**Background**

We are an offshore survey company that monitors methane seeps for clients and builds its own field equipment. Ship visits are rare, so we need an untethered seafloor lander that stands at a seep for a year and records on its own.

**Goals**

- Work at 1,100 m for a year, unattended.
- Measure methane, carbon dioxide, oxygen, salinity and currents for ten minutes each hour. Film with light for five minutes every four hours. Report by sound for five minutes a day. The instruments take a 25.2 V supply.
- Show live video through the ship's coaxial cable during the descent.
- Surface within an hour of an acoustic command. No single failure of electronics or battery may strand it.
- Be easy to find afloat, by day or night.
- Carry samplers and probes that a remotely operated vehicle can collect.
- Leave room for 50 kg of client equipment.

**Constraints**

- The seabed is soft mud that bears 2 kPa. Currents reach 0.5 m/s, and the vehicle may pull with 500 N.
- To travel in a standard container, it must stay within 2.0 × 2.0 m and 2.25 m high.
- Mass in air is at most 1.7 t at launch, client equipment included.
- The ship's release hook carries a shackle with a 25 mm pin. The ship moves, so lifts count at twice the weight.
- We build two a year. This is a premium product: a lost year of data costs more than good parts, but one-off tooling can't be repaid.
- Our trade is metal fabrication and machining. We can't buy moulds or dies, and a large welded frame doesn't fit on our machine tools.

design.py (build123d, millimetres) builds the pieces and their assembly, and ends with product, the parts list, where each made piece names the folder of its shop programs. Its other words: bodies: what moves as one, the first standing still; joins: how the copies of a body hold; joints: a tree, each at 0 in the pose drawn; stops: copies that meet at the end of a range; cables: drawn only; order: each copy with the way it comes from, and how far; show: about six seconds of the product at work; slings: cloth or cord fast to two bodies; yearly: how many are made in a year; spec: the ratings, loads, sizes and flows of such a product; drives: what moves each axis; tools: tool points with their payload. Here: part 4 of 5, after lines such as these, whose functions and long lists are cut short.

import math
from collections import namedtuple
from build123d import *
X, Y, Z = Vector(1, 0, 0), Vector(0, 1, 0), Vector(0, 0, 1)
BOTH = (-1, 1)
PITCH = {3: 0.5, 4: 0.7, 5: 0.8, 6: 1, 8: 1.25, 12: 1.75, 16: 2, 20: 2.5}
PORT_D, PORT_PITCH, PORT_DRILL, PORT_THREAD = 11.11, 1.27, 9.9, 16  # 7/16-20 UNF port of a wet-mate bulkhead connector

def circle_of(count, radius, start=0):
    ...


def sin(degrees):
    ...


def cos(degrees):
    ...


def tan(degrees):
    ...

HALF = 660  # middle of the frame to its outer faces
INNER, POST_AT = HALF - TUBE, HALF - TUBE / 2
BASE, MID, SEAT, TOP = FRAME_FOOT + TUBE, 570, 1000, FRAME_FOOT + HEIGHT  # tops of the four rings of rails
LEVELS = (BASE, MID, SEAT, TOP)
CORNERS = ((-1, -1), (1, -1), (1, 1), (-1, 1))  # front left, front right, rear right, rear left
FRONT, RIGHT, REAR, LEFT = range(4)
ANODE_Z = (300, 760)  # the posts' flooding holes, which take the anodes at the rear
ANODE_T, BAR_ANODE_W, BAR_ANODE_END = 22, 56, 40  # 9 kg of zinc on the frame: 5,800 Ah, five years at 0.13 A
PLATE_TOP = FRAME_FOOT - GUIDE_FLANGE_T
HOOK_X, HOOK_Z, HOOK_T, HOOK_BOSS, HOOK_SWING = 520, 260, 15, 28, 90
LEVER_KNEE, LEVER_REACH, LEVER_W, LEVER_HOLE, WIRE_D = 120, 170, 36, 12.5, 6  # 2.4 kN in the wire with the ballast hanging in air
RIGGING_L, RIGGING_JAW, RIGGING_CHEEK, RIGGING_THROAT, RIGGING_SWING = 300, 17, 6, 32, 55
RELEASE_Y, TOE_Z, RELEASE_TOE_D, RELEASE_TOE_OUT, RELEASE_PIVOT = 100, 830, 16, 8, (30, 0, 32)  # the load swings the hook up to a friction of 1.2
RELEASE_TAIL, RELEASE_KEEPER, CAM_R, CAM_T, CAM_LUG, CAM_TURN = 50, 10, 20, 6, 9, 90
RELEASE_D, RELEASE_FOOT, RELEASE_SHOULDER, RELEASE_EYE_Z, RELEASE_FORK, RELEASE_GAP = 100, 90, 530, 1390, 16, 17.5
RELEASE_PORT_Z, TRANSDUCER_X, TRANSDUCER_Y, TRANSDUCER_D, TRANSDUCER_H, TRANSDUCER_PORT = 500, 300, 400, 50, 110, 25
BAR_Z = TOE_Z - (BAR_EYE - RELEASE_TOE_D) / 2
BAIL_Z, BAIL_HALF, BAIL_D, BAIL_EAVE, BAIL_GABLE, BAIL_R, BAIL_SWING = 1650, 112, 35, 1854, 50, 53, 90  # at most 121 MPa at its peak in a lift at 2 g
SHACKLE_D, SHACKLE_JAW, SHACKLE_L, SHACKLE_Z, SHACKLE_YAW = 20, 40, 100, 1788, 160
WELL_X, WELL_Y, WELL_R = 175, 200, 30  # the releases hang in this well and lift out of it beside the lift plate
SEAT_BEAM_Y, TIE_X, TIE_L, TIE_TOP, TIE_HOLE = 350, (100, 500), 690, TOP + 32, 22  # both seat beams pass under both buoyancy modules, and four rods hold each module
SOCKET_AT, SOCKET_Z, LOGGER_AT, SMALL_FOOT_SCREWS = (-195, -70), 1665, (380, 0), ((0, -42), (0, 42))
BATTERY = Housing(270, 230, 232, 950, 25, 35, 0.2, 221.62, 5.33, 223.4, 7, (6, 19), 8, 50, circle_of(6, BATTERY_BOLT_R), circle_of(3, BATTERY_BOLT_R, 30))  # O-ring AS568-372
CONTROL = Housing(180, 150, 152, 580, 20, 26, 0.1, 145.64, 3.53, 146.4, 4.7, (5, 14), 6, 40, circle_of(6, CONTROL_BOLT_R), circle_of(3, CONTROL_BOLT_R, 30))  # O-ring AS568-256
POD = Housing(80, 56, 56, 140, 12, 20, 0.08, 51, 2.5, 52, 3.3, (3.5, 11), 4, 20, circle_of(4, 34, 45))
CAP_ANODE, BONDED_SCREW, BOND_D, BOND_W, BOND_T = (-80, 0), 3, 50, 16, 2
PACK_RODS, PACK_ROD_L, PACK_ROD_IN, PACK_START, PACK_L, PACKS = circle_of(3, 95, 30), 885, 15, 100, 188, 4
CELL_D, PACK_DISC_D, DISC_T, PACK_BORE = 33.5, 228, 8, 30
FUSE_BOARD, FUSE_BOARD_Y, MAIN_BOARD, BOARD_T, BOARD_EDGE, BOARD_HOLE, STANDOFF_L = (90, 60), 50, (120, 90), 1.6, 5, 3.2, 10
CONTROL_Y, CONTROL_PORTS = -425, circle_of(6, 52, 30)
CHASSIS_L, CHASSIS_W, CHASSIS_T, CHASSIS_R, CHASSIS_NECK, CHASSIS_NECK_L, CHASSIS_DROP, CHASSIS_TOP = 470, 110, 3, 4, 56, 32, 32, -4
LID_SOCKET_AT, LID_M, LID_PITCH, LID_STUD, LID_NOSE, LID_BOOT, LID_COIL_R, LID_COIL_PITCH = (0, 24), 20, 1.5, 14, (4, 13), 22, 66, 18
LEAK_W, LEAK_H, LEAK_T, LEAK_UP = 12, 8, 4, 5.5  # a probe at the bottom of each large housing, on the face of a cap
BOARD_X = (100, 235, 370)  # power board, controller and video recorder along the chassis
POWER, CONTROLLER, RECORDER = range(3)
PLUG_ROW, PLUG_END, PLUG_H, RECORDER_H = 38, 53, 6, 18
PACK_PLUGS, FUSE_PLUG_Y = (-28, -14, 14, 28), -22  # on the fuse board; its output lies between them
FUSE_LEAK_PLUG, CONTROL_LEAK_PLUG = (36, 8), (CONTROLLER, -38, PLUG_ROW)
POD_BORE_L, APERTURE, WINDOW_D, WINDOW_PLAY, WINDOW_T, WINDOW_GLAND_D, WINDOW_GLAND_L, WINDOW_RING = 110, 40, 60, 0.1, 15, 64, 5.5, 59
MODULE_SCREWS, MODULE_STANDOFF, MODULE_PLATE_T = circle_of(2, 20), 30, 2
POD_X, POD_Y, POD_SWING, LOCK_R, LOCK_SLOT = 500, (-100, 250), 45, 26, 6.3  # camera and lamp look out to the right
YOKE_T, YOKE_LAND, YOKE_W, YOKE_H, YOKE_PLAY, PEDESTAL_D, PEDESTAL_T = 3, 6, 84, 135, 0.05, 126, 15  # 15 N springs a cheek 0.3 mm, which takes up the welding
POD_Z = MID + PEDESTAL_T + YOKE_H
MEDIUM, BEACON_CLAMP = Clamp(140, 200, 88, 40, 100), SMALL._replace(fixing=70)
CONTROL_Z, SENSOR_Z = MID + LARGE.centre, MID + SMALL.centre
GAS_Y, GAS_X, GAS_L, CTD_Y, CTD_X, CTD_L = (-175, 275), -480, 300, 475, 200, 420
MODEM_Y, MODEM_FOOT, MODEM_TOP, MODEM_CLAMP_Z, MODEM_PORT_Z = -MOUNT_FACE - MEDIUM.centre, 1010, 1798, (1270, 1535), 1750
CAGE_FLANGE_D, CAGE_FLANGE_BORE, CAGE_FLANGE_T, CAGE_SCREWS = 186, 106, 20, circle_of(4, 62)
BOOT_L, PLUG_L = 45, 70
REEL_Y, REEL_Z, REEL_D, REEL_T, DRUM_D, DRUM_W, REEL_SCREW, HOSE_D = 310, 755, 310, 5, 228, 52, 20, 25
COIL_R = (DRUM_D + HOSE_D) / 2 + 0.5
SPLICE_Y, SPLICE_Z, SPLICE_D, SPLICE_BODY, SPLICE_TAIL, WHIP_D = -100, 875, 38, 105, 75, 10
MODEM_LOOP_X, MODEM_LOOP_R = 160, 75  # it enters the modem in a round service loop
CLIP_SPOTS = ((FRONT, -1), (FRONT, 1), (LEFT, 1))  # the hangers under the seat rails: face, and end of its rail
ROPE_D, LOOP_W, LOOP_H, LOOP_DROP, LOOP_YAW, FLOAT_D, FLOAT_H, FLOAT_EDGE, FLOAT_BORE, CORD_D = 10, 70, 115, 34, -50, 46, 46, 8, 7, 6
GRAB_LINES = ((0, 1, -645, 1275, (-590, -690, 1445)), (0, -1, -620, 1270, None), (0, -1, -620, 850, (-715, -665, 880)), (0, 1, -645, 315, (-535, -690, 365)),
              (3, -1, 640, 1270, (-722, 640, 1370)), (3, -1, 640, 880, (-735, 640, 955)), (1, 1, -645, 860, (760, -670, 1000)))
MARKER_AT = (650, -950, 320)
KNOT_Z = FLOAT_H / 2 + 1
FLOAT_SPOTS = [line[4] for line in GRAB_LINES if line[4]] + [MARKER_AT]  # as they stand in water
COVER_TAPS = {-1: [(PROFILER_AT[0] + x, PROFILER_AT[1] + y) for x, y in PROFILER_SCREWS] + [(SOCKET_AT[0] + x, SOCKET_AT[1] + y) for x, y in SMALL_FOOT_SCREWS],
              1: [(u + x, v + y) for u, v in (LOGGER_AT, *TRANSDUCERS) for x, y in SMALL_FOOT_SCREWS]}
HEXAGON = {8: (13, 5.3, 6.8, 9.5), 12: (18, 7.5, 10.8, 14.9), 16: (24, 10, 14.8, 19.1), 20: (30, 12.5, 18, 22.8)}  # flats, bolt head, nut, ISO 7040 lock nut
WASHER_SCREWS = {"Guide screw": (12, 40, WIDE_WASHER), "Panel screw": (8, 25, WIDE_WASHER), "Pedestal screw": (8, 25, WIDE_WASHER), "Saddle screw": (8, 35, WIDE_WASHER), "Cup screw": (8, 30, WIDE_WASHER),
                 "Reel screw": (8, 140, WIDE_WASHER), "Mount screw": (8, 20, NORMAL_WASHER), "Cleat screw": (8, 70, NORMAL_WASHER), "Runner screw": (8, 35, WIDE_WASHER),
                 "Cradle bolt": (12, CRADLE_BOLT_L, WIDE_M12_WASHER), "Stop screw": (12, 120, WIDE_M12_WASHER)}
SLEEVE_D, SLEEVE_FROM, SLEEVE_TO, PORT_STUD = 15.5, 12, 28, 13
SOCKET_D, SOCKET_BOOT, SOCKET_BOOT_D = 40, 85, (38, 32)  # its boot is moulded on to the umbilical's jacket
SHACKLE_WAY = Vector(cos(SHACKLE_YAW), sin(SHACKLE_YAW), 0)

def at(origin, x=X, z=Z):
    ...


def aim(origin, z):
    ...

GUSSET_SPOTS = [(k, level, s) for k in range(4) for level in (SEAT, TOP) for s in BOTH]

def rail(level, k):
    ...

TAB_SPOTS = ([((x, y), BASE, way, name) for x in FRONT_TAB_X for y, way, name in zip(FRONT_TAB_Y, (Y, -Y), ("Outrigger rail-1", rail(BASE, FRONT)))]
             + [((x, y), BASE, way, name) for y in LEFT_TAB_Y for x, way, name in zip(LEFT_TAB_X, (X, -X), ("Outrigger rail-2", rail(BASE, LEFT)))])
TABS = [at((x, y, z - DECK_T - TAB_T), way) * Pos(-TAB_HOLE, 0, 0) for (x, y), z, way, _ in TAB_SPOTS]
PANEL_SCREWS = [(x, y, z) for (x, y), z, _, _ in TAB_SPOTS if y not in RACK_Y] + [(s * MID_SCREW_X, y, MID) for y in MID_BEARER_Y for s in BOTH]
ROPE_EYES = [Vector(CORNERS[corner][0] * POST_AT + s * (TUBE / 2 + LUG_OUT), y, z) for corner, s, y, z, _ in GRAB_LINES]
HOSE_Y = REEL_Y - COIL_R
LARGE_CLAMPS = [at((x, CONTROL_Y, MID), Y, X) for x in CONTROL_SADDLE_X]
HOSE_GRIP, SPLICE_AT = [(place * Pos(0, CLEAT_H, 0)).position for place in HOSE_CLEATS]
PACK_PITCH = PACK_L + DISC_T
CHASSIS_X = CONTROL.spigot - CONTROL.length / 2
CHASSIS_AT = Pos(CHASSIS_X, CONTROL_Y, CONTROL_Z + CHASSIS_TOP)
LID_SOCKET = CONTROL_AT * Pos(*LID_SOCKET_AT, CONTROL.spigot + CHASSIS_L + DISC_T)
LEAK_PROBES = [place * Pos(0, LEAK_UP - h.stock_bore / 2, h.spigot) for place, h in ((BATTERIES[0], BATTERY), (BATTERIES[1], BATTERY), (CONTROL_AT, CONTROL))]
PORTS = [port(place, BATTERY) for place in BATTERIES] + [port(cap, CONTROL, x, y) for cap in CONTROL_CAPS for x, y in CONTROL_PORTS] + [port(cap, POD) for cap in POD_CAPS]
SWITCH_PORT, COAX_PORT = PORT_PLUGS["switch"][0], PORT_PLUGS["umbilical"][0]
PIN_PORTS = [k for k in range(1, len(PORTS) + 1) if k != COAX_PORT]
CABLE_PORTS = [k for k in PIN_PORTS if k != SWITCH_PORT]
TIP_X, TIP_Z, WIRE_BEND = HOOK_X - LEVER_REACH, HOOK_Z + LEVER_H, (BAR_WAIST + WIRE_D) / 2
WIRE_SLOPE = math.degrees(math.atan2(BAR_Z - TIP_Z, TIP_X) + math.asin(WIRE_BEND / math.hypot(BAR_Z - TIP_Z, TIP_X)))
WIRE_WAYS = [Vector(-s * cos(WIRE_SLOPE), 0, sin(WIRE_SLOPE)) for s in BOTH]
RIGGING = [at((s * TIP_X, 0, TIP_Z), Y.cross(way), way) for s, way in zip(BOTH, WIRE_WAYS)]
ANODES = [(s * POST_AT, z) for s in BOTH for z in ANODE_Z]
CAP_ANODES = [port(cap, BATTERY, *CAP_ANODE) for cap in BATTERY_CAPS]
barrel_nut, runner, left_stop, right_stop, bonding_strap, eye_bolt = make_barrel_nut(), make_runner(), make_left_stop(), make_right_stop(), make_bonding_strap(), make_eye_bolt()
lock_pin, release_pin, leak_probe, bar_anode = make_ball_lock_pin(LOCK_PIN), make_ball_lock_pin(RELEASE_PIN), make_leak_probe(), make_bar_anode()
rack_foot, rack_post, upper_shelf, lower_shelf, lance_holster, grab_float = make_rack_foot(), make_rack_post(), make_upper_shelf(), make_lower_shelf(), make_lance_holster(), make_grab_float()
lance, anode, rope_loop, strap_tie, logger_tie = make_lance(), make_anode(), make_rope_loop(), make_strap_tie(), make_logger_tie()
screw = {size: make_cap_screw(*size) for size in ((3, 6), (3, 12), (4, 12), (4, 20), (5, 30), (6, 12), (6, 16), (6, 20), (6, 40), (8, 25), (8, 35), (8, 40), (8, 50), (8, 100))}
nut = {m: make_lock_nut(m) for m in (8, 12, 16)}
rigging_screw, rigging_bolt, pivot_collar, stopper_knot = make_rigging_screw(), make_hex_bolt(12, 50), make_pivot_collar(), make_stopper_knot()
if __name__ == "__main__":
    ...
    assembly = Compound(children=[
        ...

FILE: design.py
        *[place * bonding_strap for place in CAP_ANODES],  # Bonding strap
        *[place * Pos(0, 0, BOND_T) * anode for place in CAP_ANODES],  # Anode
        *[place * Pos(0, 0, BOND_T + ANODE_T) * screw[8, 40] for place in CAP_ANODES],  # Cap anode screw
        *[at((s * POST_AT, HALF, sum(ANODE_Z) / 2), Z, Y) * bar_anode for s in BOTH],  # Post anode
        *[aim((x, HALF + ANODE_T, z), Y) * screw[8, 100] for x, z in ANODES],  # Anode screw
        *[aim((x, INNER, z), -Y) * nut[8] for x, z in ANODES],  # Anode nut
        *[Pos(eye) * rope_loop for eye in ROPE_EYES],  # Rope loop
        *[Pos(*line[4]) * grab_float for line in GRAB_LINES if line[4]],  # Grab float
        Pos(*MARKER_AT) * grab_float,  # Marker float-1
        *[Pos(x, y, z + KNOT_Z) * stopper_knot for x, y, z in FLOAT_SPOTS],  # Stopper knot
    ])

# ================================================================ the product
ALU, SOFT_ALU, STEEL, STAINLESS, TITANIUM, ACETAL = "aluminium 6061-T6", "aluminium 6061-T4", "mild steel S235", "stainless steel 316", "titanium grade 2", "acetal (POM)"
PHENOLIC, DUPLEX = "phenolic laminate", "super duplex stainless steel"
BLACK, GREY, YELLOW, BRIGHT = "#17191c paint", "#8d9a9c paint", "#d9d22e paint", "stainless steel"
WHITE_PLASTIC, BLACK_PLASTIC, OLIVE = "#eef3f2 plastic", "#1b1d20 plastic", "#4d5747 paint"


def made(material, finish, *names, **more):
    return {name: {"folder": name.lower().replace(" ", "_"), "material": material, "finish": finish, **more} for name in names}


def standard(size, *names):
    """A4 stainless fasteners."""
    return {name: {"bought": size, "material": STAINLESS, "finish": BRIGHT} for name in names}


def unit(name, sold_as, material, finish, grams, **more):
    return {name: {"bought": sold_as, "material": material, "finish": finish, "grams": grams, **more}}


def thread(male, d, start, end, pitch=None):
    return {"male": male, "d": d, "pitch": pitch or PITCH[d], "from": list(start), "to": list(end)}


def lock_nut(m, *names):
    grams = {8: 6, 12: 17, 16: 35}[m]
    return {name: {**standard(f"nylon-insert lock nut ISO 7040 M{m}, A4", name)[name], "grams": grams, "threads": [thread(False, m, (0, 0, 0), (0, 0, HEXAGON[m][3]))]} for name in names}


def washer_screw(m, length, washer, button):
    """Short ones are threaded up to the washer, long ones 28 mm."""
    tip = washer[1] - length
    return {**standard(f"{'button head' if button else 'socket cap'} screw M{m}x{length} with captive washer {washer[0]} x {washer[1]}, ISO 10644, A4", "screw")["screw"], "threads": [thread(True, m, (0, 0, 0 if length <= 40 else tip + 28), (0, 0, tip))]}


def standoff_threads(length):
    return [thread(True, 3, (0, 0, 0), (0, 0, -6)), thread(False, 3, (0, 0, length), (0, 0, length - 6))]


STUD_THREAD = thread(True, PORT_D, (0, 0, 0), (0, 0, -PORT_STUD), PORT_PITCH)
SLEEVE_PITCH = 1.27
SLEEVE_THREAD = [thread(False, SLEEVE_D, (0, 0, SLEEVE_FROM), (0, 0, SLEEVE_TO), SLEEVE_PITCH)]
RELEASE_THREAD = [thread(True, SLEEVE_D, *[(RELEASE_D / 2 + out, 0, RELEASE_PORT_Z) for out in (SLEEVE_FROM, SLEEVE_TO)], SLEEVE_PITCH)]
BULKHEAD_THREADS = [STUD_THREAD, thread(True, SLEEVE_D, (0, 0, SLEEVE_FROM), (0, 0, SLEEVE_TO), SLEEVE_PITCH)]
RELEASE = "acoustic release actuator 2500 kg, 6000 m, with its own cell, geared motor, cam latch, position switch and a port for a remote transducer"
MODEM = "acoustic modem and positioning transponder 24 V 40 W, 3000 m"
BEACON = "satellite beacon with its own cell, 6000 m"
PROFILER = "acoustic current profiler 600 kHz 24 V 3 W, 3000 m"
BAR_ANODE = "zinc bar anode 540 x 56 x 22, holes 460 apart"

PIECES = {
    **made(STEEL, GREY, "Ballast plate", "Long rim", "Short rim", "Trim plate"),
    **made(ALU, BLACK, "Post", "Rail", "Seat beam", "Lift beam", "Upright", "Reel post", "Outrigger rail", "Front arm", "Left arm", "Front brace", "Left brace", "Lower bearer", "Middle bearer",
           "Gusset", "Deck tab", "Stop tab", "Wide mount", "Narrow mount", "Rope lug", "Hook cheek", "Small sleeve", "Large sleeve"),
    **made(SOFT_ALU, BLACK, "Guard rail"),
    **made(STAINLESS, BRIGHT, "Staple", "Ballast hook", "Hook pin", "Connecting bar", "Hanger plate", "Hanger lug", "Lift plate", "Bail lug", "Bail stop", "Recovery eye", "Lowering eye", "Eye bar", "Bail", "Bail bar", "Bail eye", "Bail pin",
           "Handle", "Handle foot", "Handle plate", "Barrel nut", "Bonding strap", "Pedestal", "Pivot collar", "Yoke base", "Yoke cheek", "Large band", "Medium band", "Small band", "Rack foot", "Rack post", "Upper shelf", "Lower shelf"),
    **made(ACETAL, WHITE_PLASTIC, "Guide pin", "Pivot bush", "Bail bush", "Pack disc", "Chassis disc"),
    **made(PHENOLIC, "#6b4a2e plastic", "Isolating pad"),
    **made(ACETAL, BLACK_PLASTIC, "Bezel", "Medium saddle", "Small saddle", "Beacon saddle", "Twin saddle", "Twin cap", "Hose cleat"),
    **made(ACETAL, "#9fb0ae plastic", "Sensor cup"),
    **made("rubber EPDM", "black rubber", "Friction washer", "Tie pad"),
    **made("HDPE", WHITE_PLASTIC, "Deck panel", "Left panel", "Front panel"),
    **made("HDPE", BLACK_PLASTIC, "Left cover", "Right cover"),
    **made("HDPE", "#c3cec8 plastic", "Lower cradle", "Upper cradle", "Runner", "Left stop", "Right stop"),
    **made(ACETAL, "#b3b040 plastic", "Large saddle"),
    **made(ALU, OLIVE, "Battery tube", "Battery cap"),
    **made(TITANIUM, "titanium", "Control tube", "Control cap", "Pod body", "Pod cap"),
    **made("aluminium 5052-H32", "aluminium", "Chassis"),
    **made("FR4", "green", "Fuse board", "Power board", "Controller board"),
    **made(ALU, "#e8ecea paint", "Cage flange"),
    **made(SOFT_ALU, YELLOW, "Cage hoop", "Cage rib", "Cage ring"),
    **made("PP", "#9cc3dc plastic", "Reel cheek", "Reel drum"),
    **made("PP", "#bcd2c8 plastic", "Lance holster"),
    **made("PP", "#e6e04a plastic", "Grab float"),
    **made("PP", "#d8402f plastic", "Marker float", folder="grab_float"),

    **standard("ISO4762 M3x6", "Board screw", "Module screw"), **standard("ISO4762 M3x12", "Bezel screw"), **standard("ISO4762 M4x20", "Pod screw"),
    **standard("ISO4762 M4x12", "Chassis screw"), **standard("ISO4762 M5x30", "Cage screw"), **standard("ISO4762 M6x12", "Tilt screw"), **standard("ISO4762 M6x16", "Pan screw"),
    **standard("ISO4762 M6x20", "Cover screw"), **standard("ISO4762 M6x40", "Control screw"),
    **standard("ISO4762 M8x25", "Band screw"), **standard("ISO4762 M8x35", "Rack screw", "Handle screw"),
    **standard("ISO4762 M8x40", "Cap anode screw", "Ballast anode screw"), **standard("ISO4762 M8x50", "Battery screw", "Twin cap screw"), **standard("ISO4762 M8x100", "Anode screw"),
    **standard("ISO4017 M12x50", "Rigging bolt"), **standard("ISO4017 M12x60", "Cradle foot screw"), **standard("ISO2338 8x80", "Tommy bar"), **standard("ISO4026 M5x10", "Cup set screw"),
    **{name: washer_screw(*size, button=name == "Panel screw") for name, size in WASHER_SCREWS.items()},
    **standard("ISO4017 M16x200", "Lift bolt"), **standard("ISO4017 M20x20", "Handling bolt"),
    **lock_nut(8, "Pack nut", "Reel nut", "Anode nut"), **lock_nut(12, "Rigging nut", "Hook nut", "Bail nut"), **lock_nut(16, "Lift nut", "Tie nut"),
    **standard(f"ROD M8x{PACK_ROD_L}", "Pack rod"), **standard("ROD M8x50", "Holster stud"), **standard(f"ROD M16x{TIE_L}", "Tie rod"),
    **unit("Eye bolt", "eye bolt DIN580 M8, 140 kg, A4", STAINLESS, BRIGHT, 50, threads=[thread(True, 8, (0, 0, 0), (0, 0, -13))]),
    **unit("Lock pin", "ball lock pin 12 x 45, T handle, stainless, 62 kN double shear", STAINLESS, BRIGHT, 85),
    **unit("Release pin", "ball lock pin 16 x 50, T handle, stainless, 110 kN double shear", STAINLESS, BRIGHT, 150),
    **unit("Pin washer", "large washer ISO7093 M12, 37 x 3, A4", STAINLESS, BRIGHT, 22),
    **unit("Tie washer", "large washer ISO7093 M16, 50 x 3, A4", STAINLESS, BRIGHT, 41),
    **unit("Standoff", "male-female hexagon standoff M3 x 10 + 6, 5.5 across flats, brass", "brass", "brass", 2.2, threads=standoff_threads(STANDOFF_L)),
    **unit("Module standoff", "male-female hexagon standoff M3 x 30 + 6, 5.5 across flats, brass", "brass", "brass", 6.7, threads=standoff_threads(MODULE_STANDOFF)),
    **{f"{name} O-ring": {"bought": f"ORING {bore}x{cord}", "material": "rubber NBR", "finish": "black rubber"}
       for name, bore, cord in (("Battery", BATTERY.ring, BATTERY.cord), ("Control", CONTROL.ring, CONTROL.cord), ("Pod", POD.ring, POD.cord), ("Window", WINDOW_RING, POD.cord))},

    # syntactic foam of 0.48 g/cm3, which its maker casts, machines and skins to size
    **unit("Buoyancy module", "syntactic buoyancy module, 0.48 g/cm3, 3000 m, with a painted skin", "glass microspheres in epoxy", YELLOW, 159000),
    **unit("Release body", RELEASE, TITANIUM, "#2a2e33 paint", 10300, threads=RELEASE_THREAD), **unit("Release cam", RELEASE, DUPLEX, BRIGHT, 140), **unit("Release hook", RELEASE, DUPLEX, BRIGHT, 340),
    **unit("Release transducer", "remote transducer 8 to 16 kHz, 6000 m, with foot and moulded lead", "potted ceramic", BLACK_PLASTIC, 550),
    **unit("Rigging screw", "rigging screw M12 with jaw, swage stud for 6 mm wire and lock nuts, 260 to 340 long, 2.8 t breaking load", STAINLESS, BRIGHT, 400),
    **unit("Bulkhead connector", "wet-mate bulkhead connector 7/16-20 UNF, 8 pins, 300 V 5 A, with face seal", TITANIUM, "titanium", 35, threads=BULKHEAD_THREADS),
    **unit("Cable plug", "wet-mate cable plug, keyed, 8 pins, 300 V 5 A, with locking sleeve", ACETAL, BLACK_PLASTIC, 30, threads=SLEEVE_THREAD),
    **unit("Coaxial connector", "subsea coaxial bulkhead connector 7/16-20 UNF, 75 ohm, with face seal", TITANIUM, "titanium", 35, threads=BULKHEAD_THREADS),
    **unit("Coaxial plug", "subsea coaxial cable plug, 75 ohm, moulded on a 10 mm whip, with locking sleeve", ACETAL, BLACK_PLASTIC, 30, threads=SLEEVE_THREAD),
    **unit("Transducer plug", "wet-mate cable plug, keyed, 2 pins, with locking sleeve", ACETAL, BLACK_PLASTIC, 30, threads=SLEEVE_THREAD),
    **unit("Shorting plug", "wet-mate shorting plug, main switch 300 V 10 A, with locking sleeve", ACETAL, "#d8402f plastic", 25, threads=SLEEVE_THREAD),
    **unit("Purge plug", "purge and pressure relief valve 7/16-20 UNF, with face seal", TITANIUM, "titanium", 22, threads=[STUD_THREAD]),
    **unit("Lid socket", "circular panel socket M20 x 1.5, keyed, 24 pins, 5 A", "brass", "nickel", 30,
           threads=[thread(True, LID_M, (0, 0, 0), (0, 0, -LID_STUD), LID_PITCH), thread(True, LID_M, *((0, 0, z) for z in LID_NOSE), 1)]),
    **unit("Lid plug", "circular elbow plug, keyed, 24 pins, 5 A, with coupling ring", "PA6", BLACK_PLASTIC, 25, threads=[thread(False, LID_M, *((0, 0, z) for z in LID_NOSE), 1)]),
    **unit("Leak probe", "self-adhesive leak probe, two electrodes under a sponge, with a two-core lead", "FR4", "#2f5fa8 plastic", 1),
    **unit("Cell pack", "lithium thionyl chloride primary pack 25.2 V 204 Ah, D cells, with blocking diode, bypass diodes and thermal fuse", "steel cans in a sleeve", "#2f5fa8 plastic", 9000),
    **unit("Video recorder", "video recorder and coaxial modem module 24 V 4 W", "aluminium", "black anodised aluminium", 190),
    **unit("Desiccant", "self-adhesive silica gel cartridge 100 g", "PC", WHITE_PLASTIC, 110),
    **unit("Pod desiccant", "self-adhesive molecular sieve cartridge 4 g", "PC", WHITE_PLASTIC, 6),
    **unit("Camera module", "HD camera module with lens 24 V 2 W", "aluminium", "black anodised aluminium", 110),
    **unit("Lamp module", "LED lamp module with driver and reflector 24 V 10 W", "aluminium", "aluminium", 130),
    **unit("Window", "ground sapphire window 60 x 15", "sapphire glass", "clear", 169),
    **unit("Carbon dioxide sensor", "dissolved carbon dioxide sensor 24 V 4 W, 3000 m", TITANIUM, "titanium", 4800),
    **unit("Methane sensor", "dissolved methane sensor 24 V 7 W, 3000 m", TITANIUM, "titanium", 4800),
    **unit("CTD", "conductivity, temperature and depth probe 24 V 1 W, 3000 m", TITANIUM, "titanium", 6000),
    **unit("Oxygen sensor", "dissolved oxygen and turbidity sensor 24 V 1 W, 3000 m", TITANIUM, "#c9d2d0 paint", 3500),

    **unit("Acoustic modem", MODEM, "aluminium", YELLOW, 22000, threads=[thread(False, 5, (x, y, MODEM_TOP - MODEM_FOOT), (x, y, MODEM_TOP - MODEM_FOOT - 14)) for x, y in CAGE_SCREWS]),
    **unit("Modem head", MODEM, "potted ceramic", "#2c3238 plastic", 2200),
    **unit("Satellite beacon", BEACON, TITANIUM, BRIGHT, 5500), **unit("Beacon dome", BEACON, "glass", "#252a38 plastic", 600),
    **unit("Current profiler", PROFILER, "aluminium", YELLOW, 5000), **unit("Profiler head", PROFILER, "potted ceramic", "#34479a plastic", 1300),
    **unit("Radio beacon", "VHF recovery beacon with its own cell, 6000 m", TITANIUM, "titanium", 550),
    **unit("Flasher", "recovery flasher with its own cell, 6000 m", TITANIUM, BRIGHT, 450),
    **unit("Umbilical socket", "wet-mate coaxial breakaway socket with foot and a moulded boot for 25 mm cable", TITANIUM, "#a9c8da paint", 900),
    **unit("Umbilical splice", "moulded cable splice, 25 mm coaxial cable to a 10 mm whip, with a clamping neck", "TPU", BLACK_PLASTIC, 190),
    **unit("Attitude logger", "compass and tilt logger with its own cell, 6000 m", ACETAL, "#34479a plastic", 480),
    **unit("Depth logger", "pressure and temperature logger with its own cell, 6000 m", TITANIUM, "titanium", 850),
    **unit("Sample vial", "gas-tight fluid sampler 50 ml", TITANIUM, BRIGHT, 220),
    **unit("Probe", "pH and sulphide logging probe with its own cell", TITANIUM, BRIGHT, 600),
    **unit("Lance", "sediment temperature logger with its own cell and a grab knob", TITANIUM, BRIGHT, 150),
    **unit("Anode", "zinc disc anode 72 x 22", "zinc", "zinc", 500),
    **unit("Post anode", BAR_ANODE, "zinc", "zinc", 4700), **unit("Ballast anode", BAR_ANODE, "zinc", "zinc", 4700),
    **unit("Shackle", "D shackle 20 mm, 40 x 80 inside, 3.2 t", STAINLESS, BRIGHT, 780, threads=[thread(False, SHACKLE_D, (0, -SHACKLE_JAW / 2 + 1, 0), (0, -SHACKLE_JAW / 2 - SHACKLE_D - 1, 0))]),
    **unit("Shackle pin", "screw pin M20 of a 3.2 t shackle", STAINLESS, BRIGHT, 270, threads=[thread(True, SHACKLE_D, (0, 0, 2 - SHACKLE_JAW - SHACKLE_D - 2), (0, 0, -SHACKLE_JAW - 2 * SHACKLE_D - 2))]),
    **unit("Lifting strap", "polyester webbing sling 3 t, 1 m", "fabric", "#b8574a fabric", 800),
    **unit("Recovery strap", "polyester round sling 5 t, 4 m", "fabric", "#e8503f fabric", 3200),
    **unit("Strap tie", "nylon cable tie 7.6 x 370, breaks away", "PA6", WHITE_PLASTIC, 4, flexible=True),
    **unit("Roll tie", "nylon cable tie 7.6 x 200, breaks away", "PA6", "#aab2b4 plastic", 2, flexible=True),
    **unit("Logger tie", "nylon cable tie 7.6 x 370", "PA6", BLACK_PLASTIC, 5, flexible=True),
    **unit("Harness tie", "nylon cable tie 7.6 x 550", "PA6", WHITE_PLASTIC, 6, flexible=True),
    **unit("Cable hanger", "nylon push-mount cable clip with an arrowhead, for a 6.5 mm hole in a 4 mm wall", "PA6", WHITE_PLASTIC, 3),
    **unit("Stopper knot", "polypropylene cord 6 mm, its stopper knot", "fabric", "#d9ddda fabric", 1),
    **unit("Rope loop", "polyester rope 10 mm, spliced to a loop", "fabric", "#c9cfcb fabric", 25),
}


def c(piece, *numbers):
    """Names of copies: c("Post", 4) is all four, c("Post", 2, 3) the second to the third."""
    first, last = numbers if len(numbers) == 2 else (1, *numbers)
    return [f"{piece}-{n}" for n in range(first, last + 1)]


def joined(kind, these, *those):
    """Joins each of these to the copy that stands in the same place in each of those; a single name serves for all."""
    return [[a, b if isinstance(b, str) else b[k], kind] for b in those for k, a in enumerate(these)]


def twice(names):
    return [name for name in names for _ in BOTH]


def post_of(k, s):
    """The post at the left (-1) or right (1) end of face k."""
    return f"Post-{(k + (s > 0)) % 4 + 1}"


def ends(k):
    return [post_of(k, s) for s in BOTH]


# frame, lifting gear, yokes, racks, cage and handles are TIG welded; the ballast is MAG welded, its staples with 309L wire
JOINS = (
    joined("weld", c("Long rim", 2) + c("Short rim", 2) + ["Trim plate-1"] + c("Staple", 2), "Ballast plate-1")
    + [[rail(level, k), name, "weld"] for level in LEVELS for k in range(4) for name in ends(k)]
    + joined("weld", c("Seat beam", 2), rail(SEAT, LEFT), rail(SEAT, RIGHT)) + joined("weld", c("Lower bearer", 2), rail(BASE, FRONT), rail(BASE, REAR))
    + joined("weld", c("Middle bearer", 4), rail(MID, LEFT), rail(MID, RIGHT)) + joined("weld", ["Reel post-1"], rail(MID, LEFT), rail(SEAT, LEFT))
    + joined("weld", c("Upright", 2), *([rail(level, FRONT), rail(level, REAR)] for level in (SEAT, TOP)), "Lift beam-1") + joined("weld", ["Lift beam-1"], rail(TOP, FRONT), rail(TOP, REAR))
    + joined("weld", c("Front arm", 2), ends(FRONT), "Outrigger rail-1", c("Front brace", 2)) + joined("weld", c("Front brace", 2), ends(FRONT), "Outrigger rail-1")
    + joined("weld", c("Left arm", 2), ends(LEFT), "Outrigger rail-2", c("Left brace", 2)) + joined("weld", c("Left brace", 2), ends(LEFT), "Outrigger rail-2")
    + joined("weld", c("Gusset", 16), [post_of(k, s) for k, _, s in GUSSET_SPOTS], [rail(level, k) for k, level, _ in GUSSET_SPOTS]) + joined("weld", ["Gusset-17"], "Post-2", "Guard rail-1")
    + joined("weld", c("Deck tab", len(TABS)), [spot[3] for spot in TAB_SPOTS]) + joined("weld", ends(FRONT), "Guard rail-1")
    + joined("weld", c("Stop tab", 4), [rail(BASE, RIGHT if sx > 0 else LEFT) for sx, _ in CORNERS])
    + joined("weld", c("Wide mount", 2) + c("Narrow mount", 5), ["Upright-1", rail(TOP, FRONT), "Post-2", rail(TOP, FRONT), rail(TOP, FRONT), rail(TOP, LEFT), rail(SEAT, LEFT)])
    + joined("weld", c("Rope lug", len(GRAB_LINES)), [f"Post-{line[0] + 1}" for line in GRAB_LINES]) + joined("weld", c("Hook cheek", 4), twice([rail(BASE, LEFT), rail(BASE, RIGHT)]))
    + joined("weld", c("Small sleeve", 6), twice(["Post-4", "Post-3", "Reel post-1"])) + joined("weld", c("Large sleeve", 8), 4 * c("Seat beam", 2))
    + joined("weld", c("Hanger lug", 2), "Hanger plate-1") + joined("weld", c("Bail lug", 4) + c("Bail stop", 4) + ["Recovery eye-1", "Lowering eye-1"], "Lift plate-1") + [["Eye bar-1", "Lowering eye-1", "weld"]]
    + joined("weld", c("Bail eye", 2) + ["Bail bar-1"], "Bail-1") + joined("weld", c("Handle", 2), c("Handle foot", 2)) + joined("weld", c("Yoke cheek", 4), twice(c("Yoke base", 2)))
    + joined("weld", c("Rack post", 2), c("Rack foot", 2), c("Upper shelf", 2), c("Lower shelf", 2))
    + joined("weld", ["Cage hoop-1"] + c("Cage rib", 2), "Cage flange-1", "Cage ring-1") + joined("weld", c("Cage rib", 2), "Cage hoop-1")
    + joined("press", c("Pivot bush", 4) + c("Bail bush", 4), twice(c("Ballast hook", 2) + c("Bail eye", 2))) + joined("press", c("Tommy bar", 2), c("Bail pin", 2))
    + joined("snap", c("Lock pin", 2), ["Hook cheek-2", "Hook cheek-4"]) + joined("snap", c("Release pin", 2), c("Release body", 2)) + joined("linked", c("Release pin", 2), c("Hanger lug", 2))
    + joined("glue", c("Leak probe", 3), ["Battery cap-1", "Battery cap-3", "Control cap-1"]) + joined("glue", c("Pod desiccant", 2), c("Pod cap", 2)) + [["Roll tie-1", "Recovery strap-1", "tie"]]
    + joined("snap", c("Cable hanger", len(CLIP_SPOTS)), [rail(SEAT, k) for k, _ in CLIP_SPOTS]) + [["Harness tie-1", "Post-2", "tie"]]
    + joined("clamp", c("Upper cradle", 4), twice(c("Battery tube", 2))) + joined("clamp", c("Large band", 2), "Control tube-1") + joined("clamp", c("Medium band", 2), "Acoustic modem-1")
    + joined("clamp", c("Small band", 8), twice(["Carbon dioxide sensor-1", "Methane sensor-1", "CTD-1", "Satellite beacon-1"])) + joined("clamp", ["Radio beacon-1", "Flasher-1"], "Twin cap-1")
    + [["Desiccant-1", "Chassis-1", "glue"], ["Shackle-1", "Bail-1", "linked"], ["Recovery strap-1", "Recovery eye-1", "tie"], ["Lifting strap-1", "Post-4", "tie"], ["Lifting strap-1", "Shackle-1", "tie"]]
    + joined("tie", c("Strap tie", 3), "Post-1", "Recovery strap-1") + joined("tie", c("Logger tie", 2), "Post-2", "Depth logger-1") + joined("linked", c("Rope loop", len(GRAB_LINES)), c("Rope lug", len(GRAB_LINES)))
    + joined("rests", c("Sample vial", 4), twice(c("Lower shelf", 2))) + joined("rests", c("Probe", 2), c("Upper shelf", 2)) + joined("rests", c("Lance", 2), c("Lance holster", 2))
)


def put(names, way=None, travel=100):
    names = [names] if isinstance(names, str) else names
    return {"put": names, "from": tuple(way), "travel": travel} if way is not None else {"put": names}


def route(names, *moves):
    """Put in by several straight moves, listed from its place outward."""
    return {**put(names), "path": [tuple(move) for move in moves]}


def tied(names):
    return {**put(names), "in_place": "tied"}


def group(name, *steps):
    return {"group": name, "steps": list(steps)}


def rails(*faces):
    return [rail(level, k) for level in LEVELS for k in faces]


def panel_screws(where):
    return [f"Panel screw-{n}" for n, spot in enumerate(PANEL_SCREWS, 1) if where(*spot)]


# the copies at each port
BULKHEADS = dict(zip(PIN_PORTS, c("Bulkhead connector", len(PIN_PORTS)))) | {COAX_PORT: "Coaxial connector-1"}
PLUGS = dict(zip(CABLE_PORTS, c("Cable plug", len(CABLE_PORTS)))) | {COAX_PORT: "Coaxial plug-1"}


def at_ports(copies, first, last):
    return [name for number, name in copies.items() if first <= number <= last]


def rings(name, first):
    """O-rings are rolled on over the spigot, the innermost first."""
    return [{**put(ring), "in_place": "opened"} for ring in c(name, first, first + 1)]


def battery_steps(b):
    """Battery housing b (0 or 1): the stack is built on the connector cap and slid into the tube."""
    def own(piece, each, first=1, last=None):
        return c(piece, b * each + first, b * each + (last or each))

    def fittings(k, way):
        return [put(own("Bonding strap", 2, k, k), way), put(own("Battery screw", 12, 6 * k - 5, 6 * k), way), *[put(own(piece, 2, k, k), way) for piece in ("Anode", "Cap anode screw", "Eye bolt")]]

    stack = [step for k in range(1, PACKS + 1) for step in (put(own("Cell pack", PACKS, k, k), X, 850), put(own("Pack disc", PACKS + 1, k + 1, k + 1), X, 850))]
    return [group(f"battery {b + 1}", put(own("Battery cap", 2, 1, 1)), *rings("Battery O-ring", 4 * b + 1), put(own("Bulkhead connector", 1), -X), put(own("Standoff", 4), X), put(own("Fuse board", 1), X),
                  put(own("Board screw", 4), X), put(own("Leak probe", 1), X), put(own("Pack rod", 3), X), put(own("Pack nut", 6, 1, 3), X, 850), put(own("Pack disc", PACKS + 1, 1, 1), X, 850), *stack,
                  put(own("Pack nut", 6, 4, 6), X), put(own("Battery tube", 1), X, 1000), *fittings(1, -X),
                  group(f"battery lid {b + 1}", put(own("Battery cap", 2, 2, 2)), *rings("Battery O-ring", 4 * b + 3)), put(f"@battery lid {b + 1}", X), *fittings(2, X), put(own("Purge plug", 1), X)),
            put(f"@battery {b + 1}", X, 1250), put(own("Cable plug", 1), -X, 450)]


def middle_deck_steps(n, way, large, small):
    """Saddles and pedestal are screwed to a panel on the bench; it goes in with them, and its own screws are driven from above."""
    saddles = [f"Large saddle-{k}" for k in large] + [f"Small saddle-{k}" for k in small]
    screws = [name for k in (*large, *(len(LARGE_CLAMPS) + k for k in small)) for name in c("Saddle screw", 2 * k - 1, 2 * k)]
    return [group(f"middle deck {n}", put(f"Deck panel-{n + 2}"), put(saddles + [f"Pedestal-{n}"], Z), put(screws + c("Pedestal screw", 2 * n - 1, 2 * n), -Z)), route(f"@middle deck {n}", 30 * Z, 700 * way)]


def pod_steps(p):
    """Pod p: 0 is the camera and 1 the lamp."""
    def own(piece, each, first=1, last=None):
        return c(piece, p * each + first, p * each + (last or each))

    return [group(f"pod {p + 1}", put(own("Pod cap", 1)), *rings("Pod O-ring", 2 * p + 1), put(BULKHEADS[15 + p], -X), put(own("Pod desiccant", 1), X), put(own("Module standoff", 2), X),
                  put(("Camera module-1", "Lamp module-1")[p], X), put(own("Module screw", 2), X), put(own("Pod body", 1), X, 160), put(own("Pod screw", 4), -X),
                  put(own("Window", 1), X), put(own("Window O-ring", 1), X), put(own("Bezel", 1), X), put(own("Bezel screw", 4), X), put(PLUGS[15 + p], -X)),
            group(f"yoke {p + 1}", put(own("Yoke base", 1)), put(own("Yoke cheek", 2), Z)),
            put(f"@yoke {p + 1}", X, 250), route(own("Pivot collar", 1), 30 * Z, 250 * X), route(own("Pan screw", 2), 30 * Z, 250 * X), put(f"@pod {p + 1}", X, 300),
            *[route(names, s * 30 * Y, 250 * X) for k, s in enumerate(BOTH, 1) for names in (f"Pivot collar-{2 + 2 * p + k}", own("Tilt screw", 4, 2 * k - 1, 2 * k))]]


def rack_steps(n):
    return [group(f"rack {n}", put(f"Rack foot-{n}"), put(f"Rack post-{n}", Z), put(f"Lower shelf-{n}", X), put(f"Upper shelf-{n}", Z)), put(f"@rack {n}", -X, 300)]


def hook_steps(n, out):
    return [group(f"hook {n}", put(f"Ballast hook-{n}"), put(f"Pivot bush-{2 * n - 1}", out * Y), put(f"Pivot bush-{2 * n}", -out * Y)), put(f"@hook {n}", out * X, 650),
            route(f"Hook pin-{n}", -75 * Y, 100 * Z, 75 * Y, out * 500 * X), *[route(f"{piece}-{n}", 35 * Y, 100 * Z, -65 * Y, out * 500 * X) for piece in ("Pin washer", "Hook nut")],
            route(f"Lock pin-{n}", -65 * Y, 50 * Z, 65 * Y, out * 500 * X),
            route(f"Rigging screw-{n}", 40 * WIRE_WAYS[n - 1], 250 * Z, out * 750 * X), route(f"Rigging bolt-{n}", -60 * Y, out * 150 * X, 45 * Y, out * 500 * X), route(f"Rigging nut-{n}", 30 * Y, out * 600 * X)]


FACES = ((FRONT, -Y), (RIGHT, X), (REAR, Y), (LEFT, -X))
ORDER = [
    put("Post-1"), put(rails(FRONT), X), put("Post-2", X), put(rails(RIGHT, LEFT), Y), put(c("Post", 3, 4), Y), put(rails(REAR), Y),
    put(c("Lower bearer", 2), -Z), put(c("Middle bearer", 4), Z, 1100), put(c("Seat beam", 2), Z, 700), put("Upright-1", -Y), put("Upright-2", Y), put("Lift beam-1", Z, 150), put("Reel post-1", -X),
    put(c("Front arm", 2), -Y), put("Outrigger rail-1", -Y), put(c("Left arm", 2), -X), put("Outrigger rail-2", -X), put(c("Front brace", 2), -Y, 400), put(c("Left brace", 2), -X, 300),
    *[put(c("Gusset", 4 * k + 1, 4 * k + 4), way) for k, way in FACES], put(c("Deck tab", len(TABS)) + c("Stop tab", 4), -Z), route(c("Hook cheek", 1, 2), 100 * Z, -300 * X), route(c("Hook cheek", 3, 4), 100 * Z, 300 * X),
    put(c("Wide mount", 2) + c("Narrow mount", 3), -Y), put("Narrow mount-4", -X), put("Narrow mount-5", X), put(["Rope lug-1", "Rope lug-4", "Rope lug-7"], -Y, 400), put(c("Rope lug", 2, 3) + c("Rope lug", 5, 6), -X, 300),
    put("Guard rail-1", -Y), put("Gusset-17", X), put(c("Small sleeve", 4), Y), put(c("Small sleeve", 5, 6), -X), put(c("Large sleeve", 8), Z),

    route("Isolating pad-1", -20 * Z, 800 * X), group("hanger", put("Hanger plate-1"), put(c("Hanger lug", 2), -Z)), route("@hanger", -20 * Z, 800 * X), put("Isolating pad-2", Z),
    group("lift plate", put("Lift plate-1"), put("Recovery eye-1", Z), put("Lowering eye-1", Z), put("Eye bar-1", Y), put(c("Bail lug", 4), Z), put(c("Bail stop", 4), Z)), put("@lift plate", Z),
    put(c("Lift bolt", 4), Z, 250), route(c("Lift nut", 4), -90 * Z, 800 * X),

    route("Deck panel-1", 20 * Z, -1000 * Y), route("Deck panel-2", 20 * Z, 700 * Y), route("Left panel-1", 20 * Z, -300 * X), route("Front panel-1", 20 * Z, -350 * Y),
    put(panel_screws(lambda x, y, z: x < -HALF), Z, 1600), route(panel_screws(lambda x, y, z: y < -HALF), 40 * Z, -400 * Y),
    route(c("Lower cradle", 4), 10 * Z, 1000 * X), put(c("Barrel nut", 16), X, 70), put(c("Cradle foot screw", 8), -Z), put(c("Runner", 2), X, 400), put(c("Runner screw", 4), -Z),
    put(c("Left stop", 2), Z, 150), put(c("Stop screw", 4), Z, 1400), *battery_steps(0), *battery_steps(1), put(c("Upper cradle", 4), X, 1000),
    put(c("Right stop", 2), X, 150), put(c("Stop screw", 5, 8), Z, 1400), put(c("Cradle bolt", 8), Z, 1400),
    *middle_deck_steps(1, -Y, (1, 2), (1, 2)), *middle_deck_steps(2, Y, (), (3, 4, 5, 6)), put(panel_screws(lambda x, y, z: z == MID), Z, 40),

    group("control housing", put("Control cap-1"), *rings("Control O-ring", 1), put(at_ports(BULKHEADS, 3, 8), -X), put("Purge plug-3", -X), put("Leak probe-3", X), put("Chassis-1", X), route(c("Chassis screw", 2), 20 * X, -100 * Z),
          put("Chassis disc-1", X), route(c("Chassis screw", 3, 4), -20 * X, -100 * Z), put("Lid socket-1", X), put(c("Standoff", 9, 20), Z), put(["Power board-1", "Controller board-1", "Video recorder-1"], Z), put(c("Board screw", 9, 20), Z),
          put("Desiccant-1", -Z), put("Control tube-1", X, 620), put(c("Control screw", 6), -X),
          group("control lid", put("Control cap-2"), *rings("Control O-ring", 3), put(at_ports(BULKHEADS, 9, 14), X), put("Purge plug-4", X)), put("Lid plug-1", X), put("@control lid", X), put(c("Control screw", 7, 12), X)),
    route("@control housing", 60 * Z, -400 * Y), route(c("Large band", 2), 145 * Z, -400 * Y), put(at_ports(PLUGS, 3, 8), -X, 450), put(at_ports(PLUGS, 9, 14), X, 450),
    route(["Carbon dioxide sensor-1", "Methane sensor-1"], 60 * Z, 1250 * X), route("CTD-1", 60 * Z, 300 * Y), route(c("Small band", 6), 80 * Z, 1100 * X),
    put(c("Band screw", 16), Z, 40), *pod_steps(0), *pod_steps(1),

    group("left cover", put("Left cover-1"), *[step for n in (1, 2) for step in (group(f"handle {n}", put(f"Handle foot-{n}"), put(f"Handle-{n}", Z)), put(f"@handle {n}", Z))],
          put(c("Handle plate", 2), -Z), put(c("Handle screw", 8), Z)),
    put(c("Buoyancy module", 2), Z, 600), put("@left cover", Z, 300), put("Right cover-1", Z, 300), put(c("Tie rod", 8), Z, 700), put(c("Tie washer", 8), Z), put(c("Tie nut", 8), Z),
    put(c("Tie pad", 8), -Z, 50), put(c("Tie washer", 9, 16), -Z, 40), put(c("Tie nut", 9, 16), -Z, 40),
    group("bail", put("Bail-1"), put(c("Bail eye", 2), -Z), put("Bail bar-1", Y), put(["Bail bush-1", "Bail bush-3"], -X, 30), put(["Bail bush-2", "Bail bush-4"], X, 30)), put("@bail", Z, 200),
    put(c("Friction washer", 4), Y), put(c("Pin washer", 3, 4), -Y), put(c("Bail nut", 2), -Y),
    *[step for n, s in enumerate(BOTH, 1) for step in (group(f"bail pin {n}", put(f"Bail pin-{n}"), put(f"Tommy bar-{n}", Z)), put(f"@bail pin {n}", s * X))],
    put(["Current profiler-1", "Profiler head-1"], Z), put(["Umbilical socket-1", "Attitude logger-1"] + c("Release transducer", 2), Z), put(c("Cover screw", len(COVER_TAPS[-1] + COVER_TAPS[1])), Z, 250),

    put(c("Medium saddle", 2) + c("Beacon saddle", 2), -Y, 250), put("Twin saddle-1", Z), put(c("Mount screw", 8), -Y, 250), route(c("Mount screw", 9, 10), -40 * Y, 150 * Z),
    put(["Acoustic modem-1", "Modem head-1"], Z, 700), route(["Satellite beacon-1", "Beacon dome-1"], -30 * Y, 400 * Z),
    put(["Medium band-1", "Medium band-2", "Small band-7", "Small band-8"], -Y, 250), put(c("Band screw", 17, 24), -Y, 250),
    group("cage", put("Cage flange-1"), put("Cage hoop-1", Z), put(c("Cage rib", 2), Z), put("Cage ring-1", Z, 150)), put("@cage", Z, 200), put(c("Cage screw", 4), Z, 40),
    route(["Radio beacon-1", "Flasher-1"], -30 * Y, 300 * Z), route("Twin cap-1", -30 * Y, 300 * Z), route(c("Twin cap screw", 2), -52 * Y, 150 * Z),
    put(["Hose cleat-1", "Hose cleat-3"], -X), put("Umbilical splice-1", -X), put(["Hose cleat-2", "Hose cleat-4"], -X), put(c("Cleat screw", 4), -X),
    put("Reel cheek-1", -X), put("Reel drum-1", -X), put("Reel cheek-2", -X), put(c("Reel screw", 2), -X, 160), put(c("Reel nut", 2), X, 30),
    *rack_steps(1), *rack_steps(2), route(c("Rack screw", 2), 40 * Z, 120 * Y, -300 * X), put(c("Holster stud", 2), Z, 50), route(c("Lance holster", 2), 25 * Z, 120 * Y, -300 * X), route(c("Lance", 2), 70 * Z, 120 * Y, -300 * X),
    put(c("Sample vial", 4), Z, 150), put(c("Probe", 2), Z, 300),
    put("Sensor cup-1", Z), put(c("Cup screw", 2), -Z), put("Oxygen sensor-1", Z), put("Cup set screw-1", X), put("Depth logger-1", -Y), tied(c("Logger tie", 2) + ["Harness tie-1"]),
    put(c("Post anode", 2), Y), put(c("Anode screw", 4), Y, 120), put(c("Anode nut", 4), -Y, 30), route(c("Cable hanger", 2), -30 * Z, -300 * Y), route("Cable hanger-3", -30 * Z, -300 * X),

    *[step for n, s in enumerate(BOTH, 1) for step in (route([f"Release {piece}-{n}" for piece in ("body", "cam", "hook")], -60 * Z, -120 * X, s * 45 * Y, 1300 * Z),
                                                       route(f"Release pin-{n}", 110 * X, s * 40 * Y, 700 * Z), route(f"Transducer plug-{n}", 30 * X, s * 40 * Y, 700 * Z))],
    {**route("Connecting bar-1", -60 * Z, 200 * X, 90 * Z, 600 * X), "aside": {hook: (20, 0, 0) for hook in c("Release hook", 2)}},
    group("ballast", put("Ballast plate-1"), put(c("Long rim", 2), -Z), put(c("Short rim", 2), -Z), put("Trim plate-1", -Z), put(c("Staple", 2), Z), put(c("Guide pin", 4), Z), put(c("Guide screw", 4), Z), put("Handling bolt-1", Z),
          put("Ballast anode-1", Z), put(c("Ballast anode screw", 2), Z)),
    put("@ballast", -Z, 200), *hook_steps(1, -1), *hook_steps(2, 1),
    put("Shackle-1", SHACKLE_WAY), put("Shackle pin-1", Z.cross(SHACKLE_WAY)), tied("Lifting strap-1"), tied("Recovery strap-1"), tied(c("Strap tie", 3) + ["Roll tie-1"]), tied(c("Rope loop", len(GRAB_LINES))),
    put(c("Grab float", 3) + ["Grab float-6", "Marker float-1"], -Y, 400), put(c("Grab float", 4, 5), -X, 300), tied(c("Stopper knot", len(FLOAT_SPOTS))), route("Shorting plug-1", 90 * X, -300 * Y),
]


def all_copies(steps):
    return [name for step in steps for name in (all_copies(step["steps"]) if "group" in step else step["put"]) if name[0] != "@"]


def pod_copies(p):
    return all_copies(pod_steps(p)[:1]) + c("Tilt screw", 4 * p + 1, 4 * p + 4) + c("Pivot collar", 2 * p + 3, 2 * p + 4)


BODIES = {
    "ballast": all_copies([step for step in ORDER if step.get("group") == "ballast"]),
    "bail": ["Bail-1", "Bail bar-1", "Shackle-1", "Shackle pin-1"] + c("Bail eye", 2) + c("Bail bush", 4),
    **{f"{name} release {piece}": [f"Release {piece}-{n}"] for n, name in enumerate(("front", "rear"), 1) for piece in ("cam", "hook")}, "connecting bar": ["Connecting bar-1"],
    "left hook": ["Ballast hook-1"] + c("Pivot bush", 1, 2), "right hook": ["Ballast hook-2"] + c("Pivot bush", 3, 4),
    **{f"{name} rigging screw": [f"Rigging {piece}-{n}" for piece in ("screw", "bolt", "nut")] for n, name in enumerate(("left", "right"), 1)},
    "camera yoke": ["Yoke base-1"] + c("Yoke cheek", 1, 2), "camera": pod_copies(0), "lamp yoke": ["Yoke base-2"] + c("Yoke cheek", 3, 4), "lamp": pod_copies(1),
}
BODIES["frame"] = [name for name in all_copies(ORDER) if not any(name in body for body in BODIES.values())]


def hinge(name, on, moves, origin, axis, span, **more):
    return {"name": name, "type": "hinge", "on": on, "moves": moves, "at": tuple(origin), "axis": tuple(axis), **({"range": list(span)} if span else {}), **more}


BAR_SWING, ASCENT = 85, 600
# the open release hook's tail comes to rest on the keeper
RELEASE_SWING = math.degrees(math.asin((RELEASE_PIVOT[0] + RELEASE_KEEPER) / math.hypot(RELEASE_PIVOT[0] - CAM_R, RELEASE_TAIL)) - math.atan2(RELEASE_PIVOT[0] - CAM_R, RELEASE_TAIL))
FRONT_FIRED = {"front latch": CAM_TURN, "front release": RELEASE_SWING}
HOOKS_OPEN = {"left hook": HOOK_SWING, "right hook": HOOK_SWING, "left rigging screw": RIGGING_SWING, "right rigging screw": RIGGING_SWING}
JOINTS = [
    # the lander's buoyancy lifts it off its guide pins and on to the surface
    {"name": "ascent", "type": "slide", "on": "ballast", "moves": "frame", "at": (0, 0, PLATE_TOP), "axis": (0, 0, 1), "range": [0, ASCENT], "comes_out": True, "holds_by": "load",
     "after": {**FRONT_FIRED, "bar drop": BAR_SWING, **HOOKS_OPEN}},
    hinge("bail", "frame", "bail", (0, 0, BAIL_Z), X, (-BAIL_SWING, BAIL_SWING), holds_by=["Friction washer-1", "Bail bush-1"]),
    # each release's motor turns its cam; the load then swings the hook open, and a hand shuts it again on deck
    *[joint for name, s in zip(("front", "rear"), BOTH) for joint in (
        hinge(f"{name} latch", "frame", f"{name} release cam", (0, s * RELEASE_Y, TOE_Z), Z, (0, CAM_TURN)),
        hinge(f"{name} release", "frame", f"{name} release hook", Vector(RELEASE_PIVOT) + (0, s * RELEASE_Y, TOE_Z), -Y, (0, RELEASE_SWING), holds_by="load", after={f"{name} latch": CAM_TURN}))],
    hinge("bar drop", "frame", "connecting bar", (0, RELEASE_Y, TOE_Z), X, (0, BAR_SWING), slack=True, holds_by="load", after=FRONT_FIRED),
    *[joint for name, s in zip(("left", "right"), BOTH) for joint in (
        hinge(f"{name} hook", "frame", f"{name} hook", (s * HOOK_X, 0, HOOK_Z), -s * Y, (0, HOOK_SWING), holds_by="load", after={f"{name} rigging screw": RIGGING_SWING}),
        hinge(f"{name} rigging screw", f"{name} hook", f"{name} rigging screw", (s * TIP_X, 0, TIP_Z), s * Y, None, slack=True, holds_by="load"))],
    # aimed by hand with the lock screws slack, then clamped by them
    *[joint for p, name in enumerate(("camera", "lamp")) for joint in (
        hinge(f"{name} pan", "frame", f"{name} yoke", (POD_X, POD_Y[p], MID + PEDESTAL_T), Z, (-POD_SWING, POD_SWING), holds_by=[f"Pan screw-{2 * p + 2}", f"Yoke base-{p + 1}"]),
        hinge(f"{name} tilt", f"{name} yoke", name, (POD_X, POD_Y[p], POD_Z), Y, (-POD_SWING, POD_SWING), holds_by=[f"Tilt screw-{4 * p + 2}", f"Yoke cheek-{2 * p + 1}"]))],
]


def way_points(corners, radius, body="frame"):
    """Points and directions along a run whose corners are rounded."""
    corners = [Vector(corner) for corner in corners]
    points = [(corners[0], (corners[1] - corners[0]).normalized())]
    for before, corner, after in zip(corners, corners[1:], corners[2:]):
        into, out = (corner - before).normalized(), (after - corner).normalized()
        half = into.get_angle(out) / 2
        middle = corner + (out - into).normalized() * radius * (1 / cos(half) - 1)
        points += [(corner - into * radius * tan(half), into), (middle, (into + out).normalized()), (corner + out * radius * tan(half), out)]
    points.append((corners[-1], (corners[-1] - corners[-2]).normalized()))
    kept = [point for k, point in enumerate(points) if k == 0 or (point[0] - points[k - 1][0]).length > 0.5]
    return [[body, tuple(spot), tuple(way)] for spot, way in kept]


def cable(d, finish, corners, body="frame", end=None):
    """A cable on one body; with end, its last point moves with that other body."""
    through = way_points(corners, 3.3 * d, body)
    if end:
        through = through[:-4] + [[end, *through[-1][1:]]]
    return {"d": d, "finish": finish, "through": through}


def plug_end(number, beyond=0):
    return (PORTS[number - 1] * Pos(0, 0, PLUG_L + beyond)).position


def from_plug(number, run):
    return [plug_end(number), plug_end(number, run)]


def to_plug(number, run):
    return from_plug(number, run)[::-1]


def umbilical():
    """From its splice to the reel, one and three quarter turns round it, then up and over the buoyancy."""
    inner, outer = -HALF - REEL_T - DRUM_W / 4, -HALF - REEL_T - 3 * DRUM_W / 4
    top = REEL_Z + COIL_R
    start = SPLICE_AT + Y * SPLICE_BODY
    lead_in = way_points([start, start + 40 * Y, (inner, REEL_Y - 140, top), (inner, REEL_Y, top)], 3.3 * HOSE_D)
    coil = [["frame", (inner + (outer - inner) * min(max(a - 180, 0) / 180, 1), REEL_Y + COIL_R * sin(a), REEL_Z + COIL_R * cos(a)), (0, cos(a), -sin(a))] for a in range(30, 630, 30)]
    socket = (SOCKET_AT[0] - SOCKET_BOOT, SOCKET_AT[1], SOCKET_Z)
    rise = way_points([(outer, HOSE_Y, REEL_Z), (HOSE_GRIP.X, HOSE_Y, SEAT), (HOSE_GRIP.X, HOSE_Y, 1645), (-340, SOCKET_AT[1], SOCKET_Z), socket], 3.3 * HOSE_D)
    return {"d": HOSE_D, "finish": "#9cc3dc plastic", "through": lead_in + coil + rise}


def transducer_lead(s, place):
    """From a release's plug into a corner of the well, clear of the release pin's way, then up and over the cover."""
    start, beside, level = (place * Pos(0, 0, PLUG_L)).position, s * (WELL_Y - 15), TOP + TRANSDUCER_PORT
    x, boot = start.X + 30, TRANSDUCER_X - TRANSDUCER_D / 2 - BOOT_L
    return cable(8, RUBBER, [start, (x, start.Y, start.Z), (x, beside, start.Z), (x, beside, level), (x, s * TRANSDUCER_Y, level), (boot, s * TRANSDUCER_Y, level)])


def ballast_wire():
    """Stainless 7x19 rope, swaged into both rigging screws."""
    left, right = ((place * Pos(0, 0, RIGGING_L)).position for place in RIGGING)
    over = [["connecting bar", (WIRE_BEND * sin(a), 0, BAR_Z + WIRE_BEND * cos(a)), (cos(a), 0, -sin(a))] for a in (-WIRE_SLOPE, 0, WIRE_SLOPE)]
    return {"d": WIRE_D, "finish": BRIGHT, "through": [["left rigging screw", tuple(left), tuple(WIRE_WAYS[0])], *over, ["right rigging screw", tuple(right), tuple(-WIRE_WAYS[1])]]}


def battery_wires(place):
    """Each pack's two leads leave its bore and run down the middle of the stack to the fuse board; two more and the leak line go on to the connector."""
    plug, row = BATTERY.spigot + STANDOFF_L + BOARD_T + PLUG_H, FUSE_BOARD_Y + FUSE_PLUG_Y
    runs = []
    for k, x in enumerate(PACK_PLUGS):
        z = PACK_START + k * PACK_PITCH + DISC_T + PACK_L / 2
        for pole, (beside, finish) in enumerate(POLES):
            a = 247.5 - 45 * (2 * k + pole)
            wall, lane = ((r * cos(a), r * sin(a)) for r in (PACK_BORE / 2, LEAD_R))
            runs.append((finish, [(*wall, z), (*lane, z), (*lane, PACK_START - 10), (x + beside, row, plug + 22), (x + beside, row, plug)]))
    runs += [(finish, [(x, 0, PORT_STUD - BATTERY.flange), (x, 0, plug + 16), (x, row, plug + 16), (x, row, plug)]) for x, finish in zip((-3, 0, 3), (*(colour for _, colour in POLES), LEAK_LEAD))]
    (x, y), low = FUSE_LEAK_PLUG, LEAK_UP - BATTERY.stock_bore / 2
    runs.append((LEAK_LEAD, [(0, low, BATTERY.spigot + LEAK_T), (0, low, plug), (x, low + 20, plug + 16), (x, FUSE_BOARD_Y + y, plug + 16), (x, FUSE_BOARD_Y + y, plug)]))
    return [cable(WIRE, finish, [(place * Pos(*p)).position for p in run]) for finish, run in runs]


def socket(board, x, y):
    return (CHASSIS_AT * Pos(BOARD_X[board] + x, y, STANDOFF_L + (RECORDER_H if board == RECORDER else BOARD_T + PLUG_H))).position


def tail_start(number):
    return (PORTS[number - 1] * Pos(0, 0, -PORT_STUD)).position


def control_wire(layer, number, board, x, y):
    """A multi-core lead along above the plugs: from a connector of the left cap, up past the chassis's neck, or from the back of the lid socket."""
    end, level = socket(board, x, y), CONTROL_Z + 35 + 3 * layer
    if number in LID_PORTS:
        start = (LID_SOCKET * Pos(*circle_of(len(LID_PORTS), 5.5)[LID_PORTS.index(number)], -LID_STUD)).position
        return cable(WIRE, "grey plastic", [start, start - 12 * X, (start.X - 40, end.Y, level), (end.X, end.Y, level), end])
    start, clear, beside = tail_start(number), CHASSIS_X + 14, CONTROL_Y + math.copysign(PLUG_ROW + 4, y)
    side_step = [(clear, beside, CONTROL_Z - 36)] if start.Z < CONTROL_Z - 40 else []
    rise = (clear, beside, level) if start.Z < CONTROL_Z else (clear + 20, end.Y, level)
    return cable(WIRE, "grey plastic", [start, (clear, start.Y, start.Z), *side_step, rise, (end.X, end.Y, level), end])


def lid_tail(number):
    """From a connector of the right lid, round inside the tube for two thirds of a turn or more, and up into the lid plug's boot."""
    start, boot = tail_start(number), (LID_SOCKET * Pos(0, -LID_BOOT, 0)).position
    first, clear = round(math.degrees(math.atan2(start.Z - CONTROL_Z, start.Y - CONTROL_Y))), CONTROL.length / 2 - CONTROL.spigot - 8.5
    sweep_angle = 240 + (30 - first) % 360
    coil = [(clear - LID_COIL_PITCH * a / 360, CONTROL_Y + LID_COIL_R * cos(first + a), CONTROL_Z + LID_COIL_R * sin(first + a)) for a in range(30, sweep_angle + 1, 30)]
    return cable(WIRE, "grey plastic", [start, (clear, start.Y, start.Z), *coil, (coil[-1][0], boot.Y, boot.Z)])


def control_leak_lead():
    """From the probe along the bottom of the tube, and up beside the chassis."""
    start, end, beside = (LEAK_PROBES[2] * Pos(0, 0, LEAK_T)).position, socket(*CONTROL_LEAK_PLUG), CONTROL_Y + CHASSIS_W / 2 + 7
    return cable(WIRE, LEAK_LEAD, [start, start + 25 * X, (end.X - 60, beside - 18, CONTROL_Z - 50), (end.X, beside, CONTROL_Z - 20), (end.X, beside, CONTROL_Z + 30), (end.X, end.Y, CONTROL_Z + 30), end])


def link(first, last):
    """Arches from a plug on one board to a plug on another."""
    start, end, level = socket(*first), socket(*last), CONTROL_Z + 40
    return cable(WIRE, "grey plastic", [start, (start.X, start.Y, level), (end.X, end.Y, level), end])


def float_cord(eye, spot):
    """From the nearer side of a rope loop up through its float to the stopper knot."""
    sides = [eye + Vector(s * LOOP_W / 2 * cos(LOOP_YAW), s * LOOP_W / 2 * sin(LOOP_YAW), -LOOP_DROP - LOOP_H / 2) for s in BOTH]
    return cable(CORD_D, CORD, [min(sides, key=lambda start: (start - spot).length), spot - Z * FLOAT_H, spot + Z * KNOT_Z])


WIRE, LEAD_R, POLES = 2.5, 6, ((-1.5, "red plastic"), (1.5, "black plastic"))
LEAK_LEAD, LID_PORTS = "blue plastic", range(9, 15)
RUBBER, GREY_CABLE, CORD = "black rubber", "#aab2b4 plastic", "#d9ddda fabric"
GAS_BOOT, MODEM_BOOT = GAS_X - BOOT_L, MEDIUM.d / 2 + BOOT_L
MODEM_LOOP = [(MODEM_LOOP_X + MODEM_LOOP_R * sin(angle), MODEM_Y, MODEM_PORT_Z - MODEM_LOOP_R * (1 + cos(angle))) for angle in range(30, 181, 30)]
